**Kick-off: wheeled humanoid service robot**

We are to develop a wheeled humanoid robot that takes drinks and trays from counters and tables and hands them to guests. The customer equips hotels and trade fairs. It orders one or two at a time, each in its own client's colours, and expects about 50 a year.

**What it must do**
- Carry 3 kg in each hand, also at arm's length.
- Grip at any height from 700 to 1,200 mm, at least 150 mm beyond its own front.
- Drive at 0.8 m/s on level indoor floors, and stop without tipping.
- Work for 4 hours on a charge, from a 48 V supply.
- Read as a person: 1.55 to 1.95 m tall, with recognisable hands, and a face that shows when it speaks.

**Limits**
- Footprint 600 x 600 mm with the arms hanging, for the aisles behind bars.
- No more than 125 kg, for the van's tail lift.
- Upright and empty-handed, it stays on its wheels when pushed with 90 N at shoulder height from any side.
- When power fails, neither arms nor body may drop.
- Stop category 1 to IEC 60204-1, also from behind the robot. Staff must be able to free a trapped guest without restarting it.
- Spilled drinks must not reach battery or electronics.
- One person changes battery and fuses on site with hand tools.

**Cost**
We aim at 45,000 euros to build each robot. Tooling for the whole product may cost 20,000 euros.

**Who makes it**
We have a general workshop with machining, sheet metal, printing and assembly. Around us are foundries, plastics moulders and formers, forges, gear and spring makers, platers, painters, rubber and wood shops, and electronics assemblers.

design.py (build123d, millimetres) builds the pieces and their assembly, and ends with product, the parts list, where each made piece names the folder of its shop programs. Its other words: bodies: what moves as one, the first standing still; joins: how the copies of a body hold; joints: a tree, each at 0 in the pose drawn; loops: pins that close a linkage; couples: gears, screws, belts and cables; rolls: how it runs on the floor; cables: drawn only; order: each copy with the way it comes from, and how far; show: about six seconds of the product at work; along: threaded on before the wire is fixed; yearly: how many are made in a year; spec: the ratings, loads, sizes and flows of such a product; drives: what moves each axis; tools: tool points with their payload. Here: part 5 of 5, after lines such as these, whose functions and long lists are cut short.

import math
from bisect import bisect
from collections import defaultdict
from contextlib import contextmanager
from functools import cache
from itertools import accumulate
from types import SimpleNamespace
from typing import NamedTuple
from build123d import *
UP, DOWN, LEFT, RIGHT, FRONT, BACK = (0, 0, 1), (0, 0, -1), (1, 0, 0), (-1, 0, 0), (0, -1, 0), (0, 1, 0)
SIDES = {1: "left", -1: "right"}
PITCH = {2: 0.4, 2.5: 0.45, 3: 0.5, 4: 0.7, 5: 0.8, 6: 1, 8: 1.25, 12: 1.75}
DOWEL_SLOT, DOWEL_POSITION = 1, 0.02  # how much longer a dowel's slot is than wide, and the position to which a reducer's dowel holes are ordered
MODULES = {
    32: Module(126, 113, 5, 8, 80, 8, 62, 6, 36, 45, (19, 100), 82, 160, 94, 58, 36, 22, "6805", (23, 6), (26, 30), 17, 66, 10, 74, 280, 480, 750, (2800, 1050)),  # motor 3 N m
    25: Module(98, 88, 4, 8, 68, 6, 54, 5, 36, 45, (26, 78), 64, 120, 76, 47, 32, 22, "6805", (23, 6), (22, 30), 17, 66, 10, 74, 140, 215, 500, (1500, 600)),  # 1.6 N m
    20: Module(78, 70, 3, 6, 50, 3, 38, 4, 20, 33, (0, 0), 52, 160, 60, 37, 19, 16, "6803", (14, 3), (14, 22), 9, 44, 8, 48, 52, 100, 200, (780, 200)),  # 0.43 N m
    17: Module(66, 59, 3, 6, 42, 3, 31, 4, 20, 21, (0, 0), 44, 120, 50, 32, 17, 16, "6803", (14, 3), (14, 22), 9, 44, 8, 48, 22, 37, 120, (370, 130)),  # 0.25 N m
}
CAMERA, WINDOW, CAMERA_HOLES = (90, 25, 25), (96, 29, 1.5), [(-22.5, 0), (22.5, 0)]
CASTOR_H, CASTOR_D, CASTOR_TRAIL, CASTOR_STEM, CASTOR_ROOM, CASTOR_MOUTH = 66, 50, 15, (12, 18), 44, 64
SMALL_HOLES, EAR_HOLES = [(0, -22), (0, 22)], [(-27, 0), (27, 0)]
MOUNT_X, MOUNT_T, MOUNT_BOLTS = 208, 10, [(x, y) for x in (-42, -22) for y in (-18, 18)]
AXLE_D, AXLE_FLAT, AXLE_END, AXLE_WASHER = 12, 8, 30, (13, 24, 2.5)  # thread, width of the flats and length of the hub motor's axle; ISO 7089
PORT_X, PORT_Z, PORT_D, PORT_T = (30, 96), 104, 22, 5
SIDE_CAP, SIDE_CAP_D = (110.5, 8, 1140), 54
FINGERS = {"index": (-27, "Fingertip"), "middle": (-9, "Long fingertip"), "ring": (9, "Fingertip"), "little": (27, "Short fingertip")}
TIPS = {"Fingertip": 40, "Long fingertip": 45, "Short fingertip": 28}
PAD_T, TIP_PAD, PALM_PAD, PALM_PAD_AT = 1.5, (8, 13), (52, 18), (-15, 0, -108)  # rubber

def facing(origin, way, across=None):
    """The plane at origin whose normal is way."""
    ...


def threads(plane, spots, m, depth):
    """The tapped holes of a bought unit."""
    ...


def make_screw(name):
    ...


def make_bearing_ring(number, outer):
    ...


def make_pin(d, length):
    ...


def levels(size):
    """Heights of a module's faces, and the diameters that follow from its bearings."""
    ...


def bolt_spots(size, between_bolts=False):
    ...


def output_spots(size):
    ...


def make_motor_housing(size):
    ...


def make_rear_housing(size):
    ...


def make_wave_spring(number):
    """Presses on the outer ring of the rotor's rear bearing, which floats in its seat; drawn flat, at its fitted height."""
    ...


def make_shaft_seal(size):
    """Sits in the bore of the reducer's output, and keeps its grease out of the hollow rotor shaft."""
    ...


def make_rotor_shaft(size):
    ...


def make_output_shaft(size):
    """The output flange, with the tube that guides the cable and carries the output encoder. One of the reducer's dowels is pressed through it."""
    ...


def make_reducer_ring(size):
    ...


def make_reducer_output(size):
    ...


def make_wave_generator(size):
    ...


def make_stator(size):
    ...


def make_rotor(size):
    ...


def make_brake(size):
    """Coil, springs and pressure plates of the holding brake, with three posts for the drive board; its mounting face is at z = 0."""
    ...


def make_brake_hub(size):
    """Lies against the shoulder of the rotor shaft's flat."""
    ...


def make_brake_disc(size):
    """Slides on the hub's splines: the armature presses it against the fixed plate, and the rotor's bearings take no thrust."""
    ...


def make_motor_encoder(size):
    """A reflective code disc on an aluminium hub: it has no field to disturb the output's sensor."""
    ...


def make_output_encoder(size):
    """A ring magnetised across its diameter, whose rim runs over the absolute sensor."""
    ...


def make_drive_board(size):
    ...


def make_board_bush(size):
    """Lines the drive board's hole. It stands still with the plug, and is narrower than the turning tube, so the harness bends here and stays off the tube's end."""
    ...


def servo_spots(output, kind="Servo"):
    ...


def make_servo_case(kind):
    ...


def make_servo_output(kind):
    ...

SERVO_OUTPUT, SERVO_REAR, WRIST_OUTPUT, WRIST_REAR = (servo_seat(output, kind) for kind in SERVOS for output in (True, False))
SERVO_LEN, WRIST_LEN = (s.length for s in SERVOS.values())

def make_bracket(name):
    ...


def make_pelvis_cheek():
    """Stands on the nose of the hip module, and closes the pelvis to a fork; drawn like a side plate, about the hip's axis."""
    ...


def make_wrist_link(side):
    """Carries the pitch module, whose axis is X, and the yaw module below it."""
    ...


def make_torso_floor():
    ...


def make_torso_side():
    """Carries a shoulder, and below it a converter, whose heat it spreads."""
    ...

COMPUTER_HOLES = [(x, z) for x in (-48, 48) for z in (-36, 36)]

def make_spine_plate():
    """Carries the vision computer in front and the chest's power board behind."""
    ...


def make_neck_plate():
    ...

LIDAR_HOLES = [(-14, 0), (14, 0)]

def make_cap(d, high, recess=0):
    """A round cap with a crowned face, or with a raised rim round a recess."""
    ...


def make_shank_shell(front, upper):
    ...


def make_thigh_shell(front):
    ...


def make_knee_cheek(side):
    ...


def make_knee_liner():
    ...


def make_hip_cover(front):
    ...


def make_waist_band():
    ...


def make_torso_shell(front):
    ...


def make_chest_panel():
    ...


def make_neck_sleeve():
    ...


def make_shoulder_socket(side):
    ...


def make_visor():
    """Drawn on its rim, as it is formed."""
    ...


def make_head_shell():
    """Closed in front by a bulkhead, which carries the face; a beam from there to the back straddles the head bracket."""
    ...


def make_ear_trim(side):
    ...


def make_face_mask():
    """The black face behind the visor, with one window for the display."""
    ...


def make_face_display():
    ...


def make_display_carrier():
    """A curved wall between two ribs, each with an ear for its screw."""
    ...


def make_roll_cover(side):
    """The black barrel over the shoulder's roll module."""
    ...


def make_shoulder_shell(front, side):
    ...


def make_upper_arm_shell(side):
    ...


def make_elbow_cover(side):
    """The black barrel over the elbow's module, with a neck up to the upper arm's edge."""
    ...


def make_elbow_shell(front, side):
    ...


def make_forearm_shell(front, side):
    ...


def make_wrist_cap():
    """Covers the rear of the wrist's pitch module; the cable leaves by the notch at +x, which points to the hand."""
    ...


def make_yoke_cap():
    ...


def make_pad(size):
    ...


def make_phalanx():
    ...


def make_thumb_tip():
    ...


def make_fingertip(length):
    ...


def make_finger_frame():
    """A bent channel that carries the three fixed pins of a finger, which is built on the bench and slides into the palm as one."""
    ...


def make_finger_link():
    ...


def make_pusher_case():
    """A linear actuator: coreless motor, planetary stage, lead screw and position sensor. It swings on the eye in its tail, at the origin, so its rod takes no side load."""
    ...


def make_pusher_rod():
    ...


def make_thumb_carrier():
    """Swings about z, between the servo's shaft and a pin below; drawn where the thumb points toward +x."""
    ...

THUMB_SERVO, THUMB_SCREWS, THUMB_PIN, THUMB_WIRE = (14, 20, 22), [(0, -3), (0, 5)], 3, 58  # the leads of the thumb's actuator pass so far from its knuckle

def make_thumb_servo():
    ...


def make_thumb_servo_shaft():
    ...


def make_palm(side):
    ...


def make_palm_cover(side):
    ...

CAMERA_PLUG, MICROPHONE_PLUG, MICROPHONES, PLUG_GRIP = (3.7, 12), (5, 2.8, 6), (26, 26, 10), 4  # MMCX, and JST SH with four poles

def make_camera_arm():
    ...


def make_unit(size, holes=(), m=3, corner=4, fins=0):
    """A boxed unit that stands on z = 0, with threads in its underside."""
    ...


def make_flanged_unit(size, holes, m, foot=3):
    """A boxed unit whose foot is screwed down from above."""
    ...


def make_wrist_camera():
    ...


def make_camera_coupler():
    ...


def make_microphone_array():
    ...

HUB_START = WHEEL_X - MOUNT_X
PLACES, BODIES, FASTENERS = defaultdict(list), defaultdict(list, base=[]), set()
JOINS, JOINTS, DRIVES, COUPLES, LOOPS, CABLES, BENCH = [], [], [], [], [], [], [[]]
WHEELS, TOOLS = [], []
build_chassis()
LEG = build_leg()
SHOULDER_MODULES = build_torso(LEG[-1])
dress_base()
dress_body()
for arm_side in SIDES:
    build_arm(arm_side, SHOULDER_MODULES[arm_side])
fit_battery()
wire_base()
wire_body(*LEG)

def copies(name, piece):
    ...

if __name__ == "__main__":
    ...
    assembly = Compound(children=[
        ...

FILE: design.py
        *copies("Stator 20", make_stator(20)),  # Stator 20
        *copies("Rotor 20", make_rotor(20)),  # Rotor 20
        *copies("Motor housing 17", make_motor_housing(17)),  # Motor housing 17
        *copies("Rear housing 17", make_rear_housing(17)),  # Rear housing 17
        *copies("Rotor shaft 17", make_rotor_shaft(17)),  # Rotor shaft 17
        *copies("Output shaft 17", make_output_shaft(17)),  # Output shaft 17
        *copies("Reducer ring 17", make_reducer_ring(17)),  # Reducer ring 17
        *copies("Reducer output 17", make_reducer_output(17)),  # Reducer output 17
        *copies("Wave generator 17", make_wave_generator(17)),  # Wave generator 17
        *copies("Stator 17", make_stator(17)),  # Stator 17
        *copies("Rotor 17", make_rotor(17)),  # Rotor 17
        *copies("Brake leg", make_brake(32)),  # Brake leg
        *copies("Brake disc leg", make_brake_disc(32)),  # Brake disc leg
        *copies("Brake hub leg", make_brake_hub(32)),  # Brake hub leg
        *copies("Motor encoder leg", make_motor_encoder(32)),  # Motor encoder leg
        *copies("Output encoder leg", make_output_encoder(32)),  # Output encoder leg
        *copies("Drive board leg", make_drive_board(32)),  # Drive board leg
        *copies("Board bush leg", make_board_bush(32)),  # Board bush leg
        *copies("Shaft seal leg", make_shaft_seal(32)),  # Shaft seal leg
        *copies("Wave spring leg", make_wave_spring("6805")),  # Wave spring leg
        *copies("Brake arm", make_brake(20)),  # Brake arm
        *copies("Brake disc arm", make_brake_disc(20)),  # Brake disc arm
        *copies("Brake hub arm", make_brake_hub(20)),  # Brake hub arm
        *copies("Motor encoder arm", make_motor_encoder(20)),  # Motor encoder arm
        *copies("Output encoder arm", make_output_encoder(20)),  # Output encoder arm
        *copies("Drive board arm", make_drive_board(20)),  # Drive board arm
        *copies("Board bush arm", make_board_bush(20)),  # Board bush arm
        *copies("Shaft seal arm", make_shaft_seal(20)),  # Shaft seal arm
        *copies("Wave spring arm", make_wave_spring("6803")),  # Wave spring arm
        *copies("Bearing 6805 inner ring", make_bearing_ring("6805", False)),  # Bearing 6805 inner ring
        *copies("Bearing 6805 outer ring", make_bearing_ring("6805", True)),  # Bearing 6805 outer ring
        *copies("Bearing 6803 inner ring", make_bearing_ring("6803", False)),  # Bearing 6803 inner ring
        *copies("Bearing 6803 outer ring", make_bearing_ring("6803", True)),  # Bearing 6803 outer ring
        *copies("Shank lower front shell", make_shank_shell(True, False)),  # Shank lower front shell
        *copies("Shank upper front shell", make_shank_shell(True, True)),  # Shank upper front shell
        *copies("Thigh front shell", make_thigh_shell(True)),  # Thigh front shell
        *copies("Hip front cover", make_hip_cover(True)),  # Hip front cover
        *copies("Torso front shell", make_torso_shell(True)),  # Torso front shell
        *copies("Shank lower rear shell", make_shank_shell(False, False)),  # Shank lower rear shell

        *copies("Shank upper rear shell", make_shank_shell(False, True)),  # Shank upper rear shell
        *copies("Thigh rear shell", make_thigh_shell(False)),  # Thigh rear shell
        *copies("Hip rear cover", make_hip_cover(False)),  # Hip rear cover
        *copies("Torso rear shell", make_torso_shell(False)),  # Torso rear shell
        *copies("Knee cheek left", make_knee_cheek(1)),  # Knee cheek left
        *copies("Knee cheek right", make_knee_cheek(-1)),  # Knee cheek right
        *copies("Knee liner", make_knee_liner()),  # Knee liner
        *copies("Waist band", make_waist_band()),  # Waist band
        *copies("Side cap", make_cap(SIDE_CAP_D, 6, 2.5)),  # Side cap
        *copies("Pelvis", make_bracket("Pelvis")),  # Pelvis
        *copies("Pelvis cheek", make_pelvis_cheek()),  # Pelvis cheek
        *copies("Shoulder bracket", make_bracket("Shoulder bracket")),  # Shoulder bracket
        *copies("Upper arm bracket", make_bracket("Upper arm bracket")),  # Upper arm bracket
        *copies("Elbow bracket", make_bracket("Elbow bracket")),  # Elbow bracket
        *copies("Forearm bracket", make_bracket("Forearm bracket")),  # Forearm bracket
        *copies("Wrist bracket", make_bracket("Wrist bracket")),  # Wrist bracket
        *copies("Hand yoke", make_bracket("Hand yoke")),  # Hand yoke
        *copies("Neck bracket", make_bracket("Neck bracket")),  # Neck bracket
        *copies("Head bracket", make_bracket("Head bracket")),  # Head bracket
        *copies("Torso floor", make_torso_floor()),  # Torso floor
        *copies("Torso side", make_torso_side()),  # Torso side
        *copies("Spine plate", make_spine_plate()),  # Spine plate
        *copies("Neck plate", make_neck_plate()),  # Neck plate
        *copies("Vision computer", make_unit((110, 96, 52), COMPUTER_HOLES, fins=13)),  # Vision computer
        *copies("Loudspeaker", make_unit((24, 52, 30), SMALL_HOLES, 3, 8)),  # Loudspeaker
        *copies("Posture sensor", make_unit((24, 52, 14), SMALL_HOLES)),  # Posture sensor
        *copies("Chest panel", make_chest_panel()),  # Chest panel
        *copies("Neck sleeve", make_neck_sleeve()),  # Neck sleeve
        *copies("Servo case", make_servo_case("Servo")),  # Servo case
        *copies("Servo output", make_servo_output("Servo")),  # Servo output
        *copies("Wrist servo case", make_servo_case("Wrist servo")),  # Wrist servo case
        *copies("Wrist servo output", make_servo_output("Wrist servo")),  # Wrist servo output
        *copies("Head shell", make_head_shell()),  # Head shell
        *copies("Visor", make_visor()),  # Visor
        *copies("Face display", make_face_display()),  # Face display
        *copies("Display carrier", make_display_carrier()),  # Display carrier
        *copies("Microphone array", make_microphone_array()),  # Microphone array
        *copies("Microphone plug", make_unit(MICROPHONE_PLUG, corner=0.3)),  # Microphone plug
        *copies("Ear trim left", make_ear_trim(1)),  # Ear trim left
        *copies("Shoulder socket left", make_shoulder_socket(1)),  # Shoulder socket left
        *copies("Roll cover left", make_roll_cover(1)),  # Roll cover left
        *copies("Shoulder front shell left", make_shoulder_shell(True, 1)),  # Shoulder front shell left
        *copies("Shoulder rear shell left", make_shoulder_shell(False, 1)),  # Shoulder rear shell left
        *copies("Elbow front shell left", make_elbow_shell(True, 1)),  # Elbow front shell left
        *copies("Elbow rear shell left", make_elbow_shell(False, 1)),  # Elbow rear shell left
        *copies("Forearm front shell left", make_forearm_shell(True, 1)),  # Forearm front shell left
        *copies("Forearm rear shell left", make_forearm_shell(False, 1)),  # Forearm rear shell left
        *copies("Upper arm shell left", make_upper_arm_shell(1)),  # Upper arm shell left
        *copies("Elbow cover left", make_elbow_cover(1)),  # Elbow cover left
        *copies("Wrist link left", make_wrist_link(1)),  # Wrist link left
        *copies("Palm left", make_palm(1)),  # Palm left
        *copies("Palm cover left", make_palm_cover(1)),  # Palm cover left
        *copies("Ear trim right", make_ear_trim(-1)),  # Ear trim right
        *copies("Shoulder socket right", make_shoulder_socket(-1)),  # Shoulder socket right
        *copies("Roll cover right", make_roll_cover(-1)),  # Roll cover right
        *copies("Shoulder front shell right", make_shoulder_shell(True, -1)),  # Shoulder front shell right
        *copies("Shoulder rear shell right", make_shoulder_shell(False, -1)),  # Shoulder rear shell right
        *copies("Elbow front shell right", make_elbow_shell(True, -1)),  # Elbow front shell right
        *copies("Elbow rear shell right", make_elbow_shell(False, -1)),  # Elbow rear shell right
        *copies("Forearm front shell right", make_forearm_shell(True, -1)),  # Forearm front shell right
        *copies("Forearm rear shell right", make_forearm_shell(False, -1)),  # Forearm rear shell right
        *copies("Upper arm shell right", make_upper_arm_shell(-1)),  # Upper arm shell right
        *copies("Elbow cover right", make_elbow_cover(-1)),  # Elbow cover right
        *copies("Wrist link right", make_wrist_link(-1)),  # Wrist link right
        *copies("Palm right", make_palm(-1)),  # Palm right
        *copies("Palm cover right", make_palm_cover(-1)),  # Palm cover right
        *copies("Thumb tip", make_thumb_tip()),  # Thumb tip
        *copies("Face mask", make_face_mask()),  # Face mask
        *copies("Phalanx", make_phalanx()),  # Phalanx
        *copies("Thumb carrier", make_thumb_carrier()),  # Thumb carrier
        *copies("Camera arm", make_camera_arm()),  # Camera arm
        *copies("Fingertip", make_fingertip(TIPS["Fingertip"])),  # Fingertip
        *copies("Long fingertip", make_fingertip(TIPS["Long fingertip"])),  # Long fingertip
        *copies("Short fingertip", make_fingertip(TIPS["Short fingertip"])),  # Short fingertip
        *copies("Finger link", make_finger_link()),  # Finger link
        *copies("Finger frame", make_finger_frame()),  # Finger frame
        *copies("Finger pad", make_pad(TIP_PAD)),  # Finger pad
        *copies("Palm pad", make_pad(PALM_PAD)),  # Palm pad
        *copies("Wrist cap", make_wrist_cap()),  # Wrist cap
        *copies("Yoke cap", make_yoke_cap()),  # Yoke cap
        *copies("Finger actuator", make_pusher_case()),  # Finger actuator
        *copies("Finger actuator rod", make_pusher_rod()),  # Finger actuator rod
        *copies("Thumb servo", make_thumb_servo()),  # Thumb servo
        *copies("Thumb servo shaft", make_thumb_servo_shaft()),  # Thumb servo shaft
        *copies("Hand controller", make_flanged_unit((26, 15, 5), [(0, -11), (0, 11)], 2, 1.5)),  # Hand controller
        *copies("Wrist camera", make_wrist_camera()),  # Wrist camera
        *copies("Camera coupler", make_camera_coupler()),  # Camera coupler
        *copies("Camera plug", make_pin(*CAMERA_PLUG)),  # Camera plug
        *copies("ISO2338 2x12", make_pin(2, 12)),  # ISO2338 2x12
        *copies("ISO2338 2x14", make_pin(2, 14)),  # ISO2338 2x14
        *copies("ISO2338 2x16", make_pin(2, 16)),  # ISO2338 2x16
        *copies("ISO2338 2x18", make_pin(2, 18)),  # ISO2338 2x18
        *copies("ISO2338 2x8", make_pin(2, 8)),  # ISO2338 2x8
        *copies("ISO2338 3x12", make_pin(3, 12)),  # ISO2338 3x12
        *copies("ISO2338 3x22", make_pin(3, 22)),  # ISO2338 3x22
        *copies("ISO2338 4x14", make_pin(4, 14)),  # ISO2338 4x14
        *copies("ISO2338 4x30", make_pin(4, 30)),  # ISO2338 4x30
        *copies("ISO2338 5x16", make_pin(5, 16)),  # ISO2338 5x16
        *copies("ISO2338 5x22", make_pin(5, 22)),  # ISO2338 5x22
        *copies("ISO2338 5x30", make_pin(5, 30)),  # ISO2338 5x30
        *copies("ISO2338 6x24", make_pin(6, 24)),  # ISO2338 6x24
        *copies("ISO2338 6x26", make_pin(6, 26)),  # ISO2338 6x26
        *copies("ISO4762 M2.5x18", make_screw("ISO4762 M2.5x18")),  # ISO4762 M2.5x18
        *copies("ISO4762 M2.5x20", make_screw("ISO4762 M2.5x20")),  # ISO4762 M2.5x20
        *copies("ISO4762 M2.5x8", make_screw("ISO4762 M2.5x8")),  # ISO4762 M2.5x8
        *copies("ISO4762 M2x6", make_screw("ISO4762 M2x6")),  # ISO4762 M2x6
        *copies("ISO4762 M3x16", make_screw("ISO4762 M3x16")),  # ISO4762 M3x16
        *copies("ISO4762 M3x40", make_screw("ISO4762 M3x40")),  # ISO4762 M3x40
        *copies("ISO4762 M3x50", make_screw("ISO4762 M3x50")),  # ISO4762 M3x50
        *copies("ISO4762 M3x8", make_screw("ISO4762 M3x8")),  # ISO4762 M3x8
        *copies("ISO4762 M4x16", make_screw("ISO4762 M4x16")),  # ISO4762 M4x16
        *copies("ISO4762 M4x50", make_screw("ISO4762 M4x50")),  # ISO4762 M4x50
        *copies("ISO4762 M4x8", make_screw("ISO4762 M4x8")),  # ISO4762 M4x8
        *copies("ISO4762 M5x12", make_screw("ISO4762 M5x12")),  # ISO4762 M5x12
        *copies("ISO4762 M5x16", make_screw("ISO4762 M5x16")),  # ISO4762 M5x16
        *copies("ISO4762 M5x25", make_screw("ISO4762 M5x25")),  # ISO4762 M5x25
        *copies("ISO4762 M5x60", make_screw("ISO4762 M5x60")),  # ISO4762 M5x60
        *copies("ISO4762 M6x20", make_screw("ISO4762 M6x20")),  # ISO4762 M6x20
        *copies("ISO4762 M6x30", make_screw("ISO4762 M6x30")),  # ISO4762 M6x30
        *copies("ISO4762 M6x35", make_screw("ISO4762 M6x35")),  # ISO4762 M6x35
        *copies("ISO4762 M8x30", make_screw("ISO4762 M8x30")),  # ISO4762 M8x30
        *copies("ISO4762 M8x50", make_screw("ISO4762 M8x50")),  # ISO4762 M8x50
        *copies("ISO4762 M8x80", make_screw("ISO4762 M8x80")),  # ISO4762 M8x80
        *copies("ISO7380 M3x10", make_screw("ISO7380 M3x10")),  # ISO7380 M3x10
        *copies("ISO7380 M3x12", make_screw("ISO7380 M3x12")),  # ISO7380 M3x12
        *copies("ISO7380 M3x16", make_screw("ISO7380 M3x16")),  # ISO7380 M3x16
        *copies("ISO7380 M3x20", make_screw("ISO7380 M3x20")),  # ISO7380 M3x20
        *copies("ISO7380 M3x6", make_screw("ISO7380 M3x6")),  # ISO7380 M3x6
        *copies("ISO7380 M3x8", make_screw("ISO7380 M3x8")),  # ISO7380 M3x8
        *copies("ISO7380 M4x12", make_screw("ISO7380 M4x12")),  # ISO7380 M4x12
        *copies("ISO7380 M4x16", make_screw("ISO7380 M4x16")),  # ISO7380 M4x16
        *copies("ISO7380 M4x20", make_screw("ISO7380 M4x20")),  # ISO7380 M4x20
        *copies("ISO7380 M4x25", make_screw("ISO7380 M4x25")),  # ISO7380 M4x25
        *copies("ISO7380 M4x8", make_screw("ISO7380 M4x8")),  # ISO7380 M4x8
        *copies("ISO7380 M5x20", make_screw("ISO7380 M5x20")),  # ISO7380 M5x20
        *copies("ISO7380 M5x25", make_screw("ISO7380 M5x25")),  # ISO7380 M5x25
        *copies("ISO7380 M6x20", make_screw("ISO7380 M6x20")),  # ISO7380 M6x20
        *copies("TAPPING 2.2x13", make_screw("TAPPING 2.2x13")),  # TAPPING 2.2x13
        *copies("TAPPING 2.2x6.5", make_screw("TAPPING 2.2x6.5")),  # TAPPING 2.2x6.5
        *copies("TAPPING 2.2x9.5", make_screw("TAPPING 2.2x9.5")),  # TAPPING 2.2x9.5
        *copies("TAPPING 2.9x13", make_screw("TAPPING 2.9x13")),  # TAPPING 2.9x13
        *copies("TAPPING 2.9x16", make_screw("TAPPING 2.9x16")),  # TAPPING 2.9x16
        *copies("TAPPING 2.9x19", make_screw("TAPPING 2.9x19")),  # TAPPING 2.9x19
        *copies("TAPPING 2.9x22", make_screw("TAPPING 2.9x22")),  # TAPPING 2.9x22
    ])

# ---------------------------------------------------------------- Materials, finishes and bought units
NYLON, RUBBER, ALLOY, STRONG_ALLOY, SHEET_ALLOY, STEEL = "PA12", "rubber NBR", "aluminium 6061-T6", "aluminium 7075-T6", "aluminium 5052-H32", "mild steel S235"
SILVER, BLACK, GLOSS, BLACK_ANODISED, SMOKED = "#7f8794 paint", "#18191c paint", "#060607 gloss paint", "#1d1e21 anodised aluminium", "smoked black clear"
HUB_MOTOR, CASTOR = "hub motor 8 inch 48 V 200 W with encoder and 6 N m parking brake", "low swivel castor 50 mm for 100 kg, polyurethane tread, stem M12"
SERVO = "hollow servo actuator 40 mm, 48 V 20 W, strain wave size 8, 100:1, two encoders, torque-off input"
WRIST_SERVO = "hollow servo actuator 50 mm, 48 V 50 W, strain wave size 11, 100:1, two encoders, spring-applied brake, and an input that feeds its gate drive and brake"
ACTUATOR, MICRO_SERVO = "micro linear actuator 24 V, 14 mm stroke, self-locking", "micro servo with worm gear 24 V"
UNDERSIDE = facing((0, 0, 0), DOWN)
PANEL_THREAD = [{"male": True, "d": PORT_D, "pitch": 1, "from": [0, 0, 0], "to": [0, 0, -14]}]


def made(material, finish):
    return {"material": material, "finish": finish}


def bought(name, material, finish, grams=None, threads=None):
    return {"bought": name, "material": material, "finish": finish, **({"grams": grams} if grams else {}), **({"threads": threads} if threads else {})}


def reducer(size, share, tapped=None):
    m = MODULES[size]
    return bought(f"strain wave reducer size {size}, {'standard' if size > 17 else 'short'} series, {m.ratio}:1, with crossed roller bearing and lip seal, "
                  f"dowel holes to position {DOWEL_POSITION}", "steel", "steel", round(share * m.grams[0]), tapped)


def motor(size, share, finish):
    m = MODULES[size]
    return bought(f"frameless motor {m.stator_d} mm, 48 V {m.watts} W", "steel", finish, round(share * m.grams[1]))


def output_threads(size):
    m = MODULES[size]
    return threads(Plane.XY.offset(-m.flange_h), output_spots(size), m.out_bolt, 2.4 * m.out_bolt)


PIECES = {
    "Floor plate": made(STEEL, BLACK),
    "Ballast block": made(STEEL, BLACK),
    "Tail spacer": made(STEEL, BLACK),
    "Castor plate": made(STEEL, BLACK),
    "Tail ballast": made(STEEL, BLACK),
    "Wheel mount": made(STEEL, BLACK),
    "Hub motor axle": bought(HUB_MOTOR, "steel", "steel", 1300,
                             threads=[{"male": True, "d": AXLE_D, "pitch": PITCH[AXLE_D], "from": [0, 0, -MOUNT_T + 0.5], "to": [0, 0, -AXLE_END]}]),
    "Hub motor wheel": bought(HUB_MOTOR, "aluminium", "black paint", 1350, threads=threads(Plane.XY.offset(HUB_START + 33), [(0, 0)], 4, 6)),
    "Tyre": bought(HUB_MOTOR, "rubber", "black rubber", 500),
    "Axle washer": {"bought": "ISO7089 M12"},
    "Axle nut": {"bought": "ISO7040 M12"},
    "Wheel cap": made(NYLON, "#a9abab paint"),
    "Castor stem": bought(CASTOR, "steel", "zinc steel", 70,
                          threads=[{"male": True, "d": CASTOR_STEM[0], "pitch": PITCH[CASTOR_STEM[0]], "from": [0, 0, 0], "to": [0, 0, CASTOR_STEM[1]]}]),
    "Castor fork": bought(CASTOR, "steel", "zinc steel", 140),
    "Castor wheel": bought(CASTOR, "plastic", "grey plastic", 70),
    "Battery": bought("lithium-ion battery pack 48 V 25 Ah, IP54, with protection board, thermistor, 60 A fuse and a charging port fused at 10 A", "plastic",
                      "#2458a8 plastic", 7500),
    "Contactor": bought("sealed DC contactor 48 V 60 A with separately switched precharge, coil suppressor and mirror contact", "plastic", "black plastic", 260),
    "Safety controller": bought("programmable safety controller 48 V with inputs for stop buttons, edge, mirror contact and watchdog, terminated CAN, a radio stop and five outputs of 4 A",
                                "plastic", "#d8b21c plastic", 180),
    "Tilt sensor": bought("two-axis safety inclinometer 12 V, CAN", "aluminium", "#c8641e paint", 50),
    "Safety edge": bought("pressure-sensitive safety edge 32 x 10, self-adhesive, with end resistor", "rubber EPDM", "black rubber", 190),
    "Lidar stand": made(NYLON, BLACK),
    "Release button": bought("key-locked hold-to-run push button 22 mm with guard ring", "plastic", "black plastic", 45, threads=PANEL_THREAD),
    "Joint selector": bought("rotary selector 22 mm, 24 positions, 12 V, CAN", "plastic", "black plastic", 30, threads=PANEL_THREAD),
    "Brake chopper": bought("brake chopper 48 V with resistor", "aluminium", "aluminium", 150, threads=threads(UNDERSIDE, SMALL_HOLES, 3, 8)),
    "Converter 24 V": bought("DC converter 48 V to 24 V 4 A, current-limited", "aluminium", "aluminium", 140, threads=threads(UNDERSIDE, SMALL_HOLES, 3, 8)),
    "Converter 12 V": bought("DC converter 48 V to 12 V 6 A, current-limited", "aluminium", "aluminium", 140, threads=threads(UNDERSIDE, SMALL_HOLES, 3, 8)),
    "Wheel driver": bought("two-channel servo driver for hub motors 48 V 15 A, potted, with inputs for safe stop, safe torque off and brake release", "aluminium", "black paint", 140),
    "Navigation computer": bought("embedded computer 12 V 15 W with safety inputs", "aluminium", "dark grey paint", 260),
    "Base power board": made("FR4", "green"),
    "Chest power board": made("FR4", "green"),
    "Elbow cable bush": bought("nylon cable bush for a 20 mm hole, 12.5 long", "plastic", "black plastic"),
    "Wrist cable bush": bought("nylon cable bush for a 16 mm hole, 8.5 long", "plastic", "black plastic"),
    "Neck cable bush": bought("nylon cable bush for a 12 mm hole, 2.5 long", "plastic", "black plastic"),
    "Spacer": bought("spacer sleeve 6 x 3.2 x 6", "plastic", "white plastic"),
    "Stop button": bought("emergency stop button 22 mm, two contacts", "plastic", "#c8201a plastic", 35, threads=PANEL_THREAD),
    "Main switch": bought("latching main switch 22 mm", "plastic", "steel", 30, threads=PANEL_THREAD),
    "Charging socket": bought("charging socket 22 mm 54.6 V 10 A with cap", "plastic", "black plastic", 30, threads=PANEL_THREAD),
    "Service socket": bought("Ethernet socket 22 mm with cap", "plastic", "black plastic", 25, threads=PANEL_THREAD),
    "Panel nut": bought("panel nut M22 x 1", "plastic", "black plastic", threads=[{"male": False, "d": PORT_D, "pitch": 1, "from": [0, 0, 0], "to": [0, 0, 5]}]),
    "Lidar": bought("time-of-flight lidar 5 V 1 W", "plastic", "black plastic", 45, threads=threads(UNDERSIDE, LIDAR_HOLES, 3, 6)),
    "Depth camera": bought("stereo depth camera 90 x 25 x 25, USB 5 V 2 W", "aluminium", "#3a3c40 paint", 75, threads=threads(UNDERSIDE, CAMERA_HOLES, 3, 6)),
    "Sensor window": made("acrylic", SMOKED),
    "Bumper left": made(NYLON, BLACK),
    "Front rim left": made(NYLON, SILVER),
    "Rear rim left": made(NYLON, SILVER),
    "Rear deck left": made(NYLON, BLACK),
    "Bumper right": made(NYLON, BLACK),
    "Front rim right": made(NYLON, SILVER),
    "Rear rim right": made(NYLON, SILVER),
    "Rear deck right": made(NYLON, BLACK),
    "Ankle tray": made(NYLON, BLACK),
    "Front deck": made(NYLON, BLACK),
    "Ankle cap": made(NYLON, "#7d8084 paint"),
    "Ankle drive cheek": made(STEEL, BLACK),
    "Ankle idler cheek": made(STEEL, BLACK),
    "Shank drive plate": made(ALLOY, "aluminium"),
    "Shank rear plate": made(ALLOY, "aluminium"),
    "Shank web": made(ALLOY, "aluminium"),
    "Thigh drive plate": made(ALLOY, BLACK_ANODISED),
    "Thigh idler plate": made(ALLOY, BLACK_ANODISED),
    "Thigh web": made(ALLOY, "aluminium"),
    "Motor housing 32": made(ALLOY, BLACK_ANODISED),
    "Rear housing 32": made(ALLOY, "aluminium"),
    "Rotor shaft 32": made("steel C45", "blackened steel"),
    "Output shaft 32": made(STRONG_ALLOY, BLACK_ANODISED),
    "Idler 32": made(STRONG_ALLOY, BLACK_ANODISED),
    "Reducer ring 32": reducer(32, 0.52, threads(Plane.XY.offset(levels(32).shoulder), bolt_spots(32, True), 5, 14)),
    "Reducer output 32": reducer(32, 0.36, output_threads(32)),
    "Wave generator 32": reducer(32, 0.12),
    "Stator 32": motor(32, 0.8, "copper"),
    "Rotor 32": motor(32, 0.2, "steel"),
    "Motor housing 25": made(ALLOY, BLACK_ANODISED),
    "Rear housing 25": made(ALLOY, "aluminium"),
    "Rotor shaft 25": made("steel C45", "blackened steel"),
    "Output shaft 25": made(STRONG_ALLOY, BLACK_ANODISED),
    "Idler 25": made(STRONG_ALLOY, BLACK_ANODISED),
    "Reducer ring 25": reducer(25, 0.52, threads(Plane.XY.offset(levels(25).shoulder), bolt_spots(25, True), 4, 14)),
    "Reducer output 25": reducer(25, 0.36, output_threads(25)),
    "Wave generator 25": reducer(25, 0.12),
    "Stator 25": motor(25, 0.8, "copper"),
    "Rotor 25": motor(25, 0.2, "steel"),
    "Motor housing 20": made(ALLOY, BLACK_ANODISED),
    "Rear housing 20": made(ALLOY, "aluminium"),
    "Rotor shaft 20": made("steel C45", "blackened steel"),
    "Output shaft 20": made(STRONG_ALLOY, BLACK_ANODISED),
    "Reducer ring 20": reducer(20, 0.52),
    "Reducer output 20": reducer(20, 0.36, output_threads(20)),
    "Wave generator 20": reducer(20, 0.12),
    "Stator 20": motor(20, 0.8, "copper"),
    "Rotor 20": motor(20, 0.2, "steel"),
    "Motor housing 17": made(ALLOY, BLACK_ANODISED),
    "Rear housing 17": made(ALLOY, "aluminium"),
    "Rotor shaft 17": made("steel C45", "blackened steel"),
    "Output shaft 17": made(STRONG_ALLOY, BLACK_ANODISED),
    "Reducer ring 17": reducer(17, 0.52),
    "Reducer output 17": reducer(17, 0.36, output_threads(17)),
    "Wave generator 17": reducer(17, 0.12),
    "Stator 17": motor(17, 0.8, "copper"),
    "Rotor 17": motor(17, 0.2, "steel"),
    "Brake leg": bought("spring-applied holding brake 2.5 N m, 48 V", "steel", "blackened steel", 170),
    "Brake disc leg": bought("spring-applied holding brake 2.5 N m, 48 V", "steel", "steel", 12),
    "Brake hub leg": bought("spring-applied holding brake 2.5 N m, 48 V", "steel", "steel", 8),
    "Motor encoder leg": bought("reflective code disc 48 mm, 1,180 lines, bore 25", "aluminium", "chrome"),
    "Output encoder leg": bought("NdFeB ring magnet 38 x 19.5 x 2, diametral", "steel", "nickel"),
    "Board bush leg": bought("nylon cable bush for a 20 mm hole, 2.4 long", "plastic", "white plastic"),
    "Shaft seal leg": bought("radial shaft seal 23 x 36 x 6, NBR", RUBBER, "black rubber"),
    "Wave spring leg": bought("bearing preload wave spring 36.8 x 33, 2.5 free, 60 N at 0.8", "spring steel", "blackened steel", 1),
    "Drive board leg": made("FR4", "green"),
    "Brake arm": bought("spring-applied holding brake 0.6 N m, 48 V", "steel", "blackened steel", 50),
    "Brake disc arm": bought("spring-applied holding brake 0.6 N m, 48 V", "steel", "steel", 4),
    "Brake hub arm": bought("spring-applied holding brake 0.6 N m, 48 V", "steel", "steel", 5),
    "Motor encoder arm": bought("reflective code disc 32 mm, 760 lines, bore 17", "aluminium", "chrome"),
    "Output encoder arm": bought("NdFeB ring magnet 23 x 11.5 x 2, diametral", "steel", "nickel"),
    "Board bush arm": bought("nylon cable bush for a 12 mm hole, 2.4 long", "plastic", "white plastic"),
    "Shaft seal arm": bought("radial shaft seal 14 x 20 x 3, NBR", RUBBER, "black rubber"),
    "Wave spring arm": bought("bearing preload wave spring 25.8 x 22, 2 free, 35 N at 0.8", "spring steel", "blackened steel", 0.4),
    "Drive board arm": made("FR4", "green"),
    "Bearing 6805 inner ring": bought("BEARING 6805-2RS", "steel", "steel"),
    "Bearing 6805 outer ring": bought("BEARING 6805-2RS", "steel", "steel"),
    "Bearing 6803 inner ring": bought("BEARING 6803-2RS", "steel", "steel"),
    "Bearing 6803 outer ring": bought("BEARING 6803-2RS", "steel", "steel"),
    "Shank lower front shell": made(NYLON, SILVER),
    "Shank upper front shell": made(NYLON, SILVER),
    "Thigh front shell": made(NYLON, SILVER),
    "Hip front cover": made(NYLON, BLACK),
    "Torso front shell": made(NYLON, SILVER),
    "Shank lower rear shell": made(NYLON, SILVER),
    "Shank upper rear shell": made(NYLON, SILVER),
    "Thigh rear shell": made(NYLON, SILVER),
    "Hip rear cover": made(NYLON, BLACK),
    "Torso rear shell": made(NYLON, SILVER),
    "Knee cheek left": made(NYLON, SILVER),
    "Knee cheek right": made(NYLON, SILVER),
    "Knee liner": made(NYLON, BLACK),
    "Waist band": made(NYLON, "#2b2c30 paint"),
    "Side cap": made(NYLON, "#4a4e55 paint"),
    "Pelvis": made(ALLOY, BLACK_ANODISED),
    "Pelvis cheek": made(ALLOY, BLACK_ANODISED),
    "Shoulder bracket": made(STRONG_ALLOY, BLACK_ANODISED),
    "Upper arm bracket": made(STRONG_ALLOY, BLACK_ANODISED),
    "Elbow bracket": made(STRONG_ALLOY, BLACK_ANODISED),
    "Forearm bracket": made(STRONG_ALLOY, BLACK_ANODISED),
    "Wrist bracket": made(STRONG_ALLOY, BLACK_ANODISED),
    "Hand yoke": made(STRONG_ALLOY, BLACK_ANODISED),
    "Neck bracket": made(STRONG_ALLOY, BLACK_ANODISED),
    "Head bracket": made(STRONG_ALLOY, BLACK_ANODISED),
    "Torso floor": made(ALLOY, "aluminium"),
    "Torso side": made(ALLOY, "aluminium"),
    "Spine plate": made(ALLOY, "aluminium"),
    "Neck plate": made(ALLOY, "aluminium"),
    "Vision computer": bought("vision computer 12 V 40 W with GMSL camera input, fan and heat sink", "aluminium", "dark grey paint", 850,
                              threads=threads(UNDERSIDE, COMPUTER_HOLES, 3, 8)),
    "Loudspeaker": bought("boxed loudspeaker 4 ohm 5 W", "plastic", "black plastic", 60, threads=threads(UNDERSIDE, SMALL_HOLES, 3, 8)),
    "Posture sensor": bought("inertial measurement unit 5 V", "aluminium", "#c8641e paint", 35, threads=threads(UNDERSIDE, SMALL_HOLES, 3, 8)),
    "Chest panel": made(NYLON, GLOSS),
    "Neck sleeve": made(NYLON, BLACK),
    "Servo case": bought(SERVO, "aluminium", "black paint", 175, threads=threads(facing((0, 0, -SERVO_LEN), DOWN), servo_spots(False), 3, 7)),
    "Servo output": bought(SERVO, "steel", "blackened steel", 55, threads=threads(Plane.XY, servo_spots(True), 3, 7)),
    "Wrist servo case": bought(WRIST_SERVO, "aluminium", "black paint", 270, threads=threads(facing((0, 0, -WRIST_LEN), DOWN), WRIST_REAR.spots, 3, 7)),
    "Wrist servo output": bought(WRIST_SERVO, "steel", "blackened steel", 80, threads=threads(Plane.XY, WRIST_OUTPUT.spots, 3, 7)),
    "Head shell": made(NYLON, "#222326 paint"),
    "Visor": made("PC", SMOKED),
    "Face display": bought("flexible LED matrix display 120 x 52, pitch 2, 12 V 5 W, CAN", "plastic", "black plastic", 20),
    "Display carrier": made(NYLON, BLACK),
    "Microphone array": bought("microphone array, USB 5 V", "plastic", "black plastic", 8, threads=threads(UNDERSIDE, servo_spots(True), 3, 8)),
    "Microphone plug": bought("JST SH plug, 5 x 2.8", "plastic", "white plastic", 0.1),
    "Ear trim left": made(NYLON, SILVER),
    "Shoulder socket left": made(NYLON, BLACK),
    "Roll cover left": made(NYLON, BLACK),
    "Shoulder front shell left": made(NYLON, SILVER),
    "Shoulder rear shell left": made(NYLON, SILVER),
    "Elbow front shell left": made(NYLON, SILVER),
    "Elbow rear shell left": made(NYLON, SILVER),
    "Forearm front shell left": made(NYLON, SILVER),
    "Forearm rear shell left": made(NYLON, SILVER),
    "Upper arm shell left": made(NYLON, SILVER),
    "Elbow cover left": made(NYLON, BLACK),
    "Wrist link left": made(STRONG_ALLOY, BLACK_ANODISED),
    "Palm left": made(NYLON, BLACK),
    "Palm cover left": made(NYLON, BLACK),
    "Ear trim right": made(NYLON, SILVER),
    "Shoulder socket right": made(NYLON, BLACK),
    "Roll cover right": made(NYLON, BLACK),
    "Shoulder front shell right": made(NYLON, SILVER),
    "Shoulder rear shell right": made(NYLON, SILVER),
    "Elbow front shell right": made(NYLON, SILVER),
    "Elbow rear shell right": made(NYLON, SILVER),
    "Forearm front shell right": made(NYLON, SILVER),
    "Forearm rear shell right": made(NYLON, SILVER),
    "Upper arm shell right": made(NYLON, SILVER),
    "Elbow cover right": made(NYLON, BLACK),
    "Wrist link right": made(STRONG_ALLOY, BLACK_ANODISED),
    "Palm right": made(NYLON, BLACK),
    "Palm cover right": made(NYLON, BLACK),
    "Thumb tip": made(NYLON, BLACK),
    "Face mask": made(NYLON, GLOSS),
    "Phalanx": made(NYLON, BLACK),
    "Thumb carrier": made(NYLON, BLACK),
    "Camera arm": made(NYLON, BLACK),
    "Fingertip": made(NYLON, BLACK),
    "Long fingertip": made(NYLON, BLACK),
    "Short fingertip": made(NYLON, BLACK),
    "Finger link": made("stainless steel 304", "blackened steel"),
    "Finger frame": made(SHEET_ALLOY, BLACK_ANODISED),
    "Finger pad": made(RUBBER, "black rubber"),
    "Palm pad": made(RUBBER, "black rubber"),
    "Wrist cap": made(NYLON, BLACK),
    "Yoke cap": made(NYLON, BLACK),
    "Finger actuator": bought(ACTUATOR, "aluminium", "black paint", 18),
    "Finger actuator rod": bought(ACTUATOR, "steel", "blackened steel", 3),
    "Thumb servo": bought(MICRO_SERVO, "aluminium", "black paint", 18, threads=threads(Plane.XY.offset(THUMB_SERVO[2]), THUMB_SCREWS, 2, 5)),
    "Thumb servo shaft": bought(MICRO_SERVO, "steel", "steel"),
    "Hand controller": bought("six-channel actuator controller 24 V 2 A, CAN", "plastic", "green plastic", 4),
    "Wrist camera": bought("close-range depth camera 42 x 42, 2 W, with a GMSL coaxial lead", "aluminium", "#3a3c40 paint", 60, threads=threads(Plane.XY, [(4, -10), (4, 10)], 3, 6)),
    "Camera coupler": bought("coaxial coupler with MMCX socket", "aluminium", "aluminium", 5),
    "Camera plug": bought("straight MMCX plug, 3.7 across", "brass", "brass", 1),
    **{name: {"bought": name, "finish": "blackened steel"} for name in sorted(FASTENERS)},
}


def hands(stroke, swing):
    """Both hands closed by so many mm of their actuators."""
    return {f"{word} {finger}": stroke for word in SIDES.values() for finger in [*FINGERS, "thumb"]} | {f"{word} thumb swing": swing for word in SIDES.values()}


def arms(**angles):
    return {f"{word} {joint.replace('_', ' ')}": angle for word in SIDES.values() for joint, angle in angles.items()}


def scenes(*steps):
    pose = {drive["joint"]: 0 for drive in DRIVES if "wheel" not in drive["joint"]}
    for seconds, move in steps:
        pose = pose | move
        yield {"move": pose, "seconds": seconds}


product = {
    "name": "Wheeled humanoid service robot",
    "yearly": 50,
    "pieces": {name: piece if "bought" in piece else {"folder": name.lower().replace(" ", "_"), **piece} for name, piece in PIECES.items()},
    "bodies": BODIES,
    "joins": JOINS,
    "joints": JOINTS,
    "loops": LOOPS,
    "couples": COUPLES,
    "drives": DRIVES,
    "tools": TOOLS,
    "rolls": {"along": FRONT, "wheels": WHEELS},
    "cables": CABLES,
    "order": BENCH[0],
    "show": list(scenes(
        (1.5, {"roll": 300, "neck pitch": 15, **arms(shoulder_roll=12, elbow=40)}),
        (2.0, {"ankle": 40, "knee": 80, "hip": 55, **arms(shoulder_pitch=45, elbow=55, upper_arm_yaw=-10, forearm_roll=15, wrist_pitch=10, wrist_yaw=10)}),
        (0.7, hands(6, 40)),
        (1.6, {"ankle": 8, "knee": 16, "hip": 8, "neck pitch": 0, **arms(shoulder_pitch=15, elbow=80, wrist_pitch=-10)}),
        (1.4, {"waist": 45, "neck yaw": 25, **arms(shoulder_pitch=50, elbow=45, upper_arm_yaw=0, wrist_yaw=0)}),
        (0.7, {**hands(0, 0), "neck pitch": 12}),
    )),
    "spec": {"grams": 110000, "size": [None, None, 1750], "volts": 48, "run_hours": 4},
}
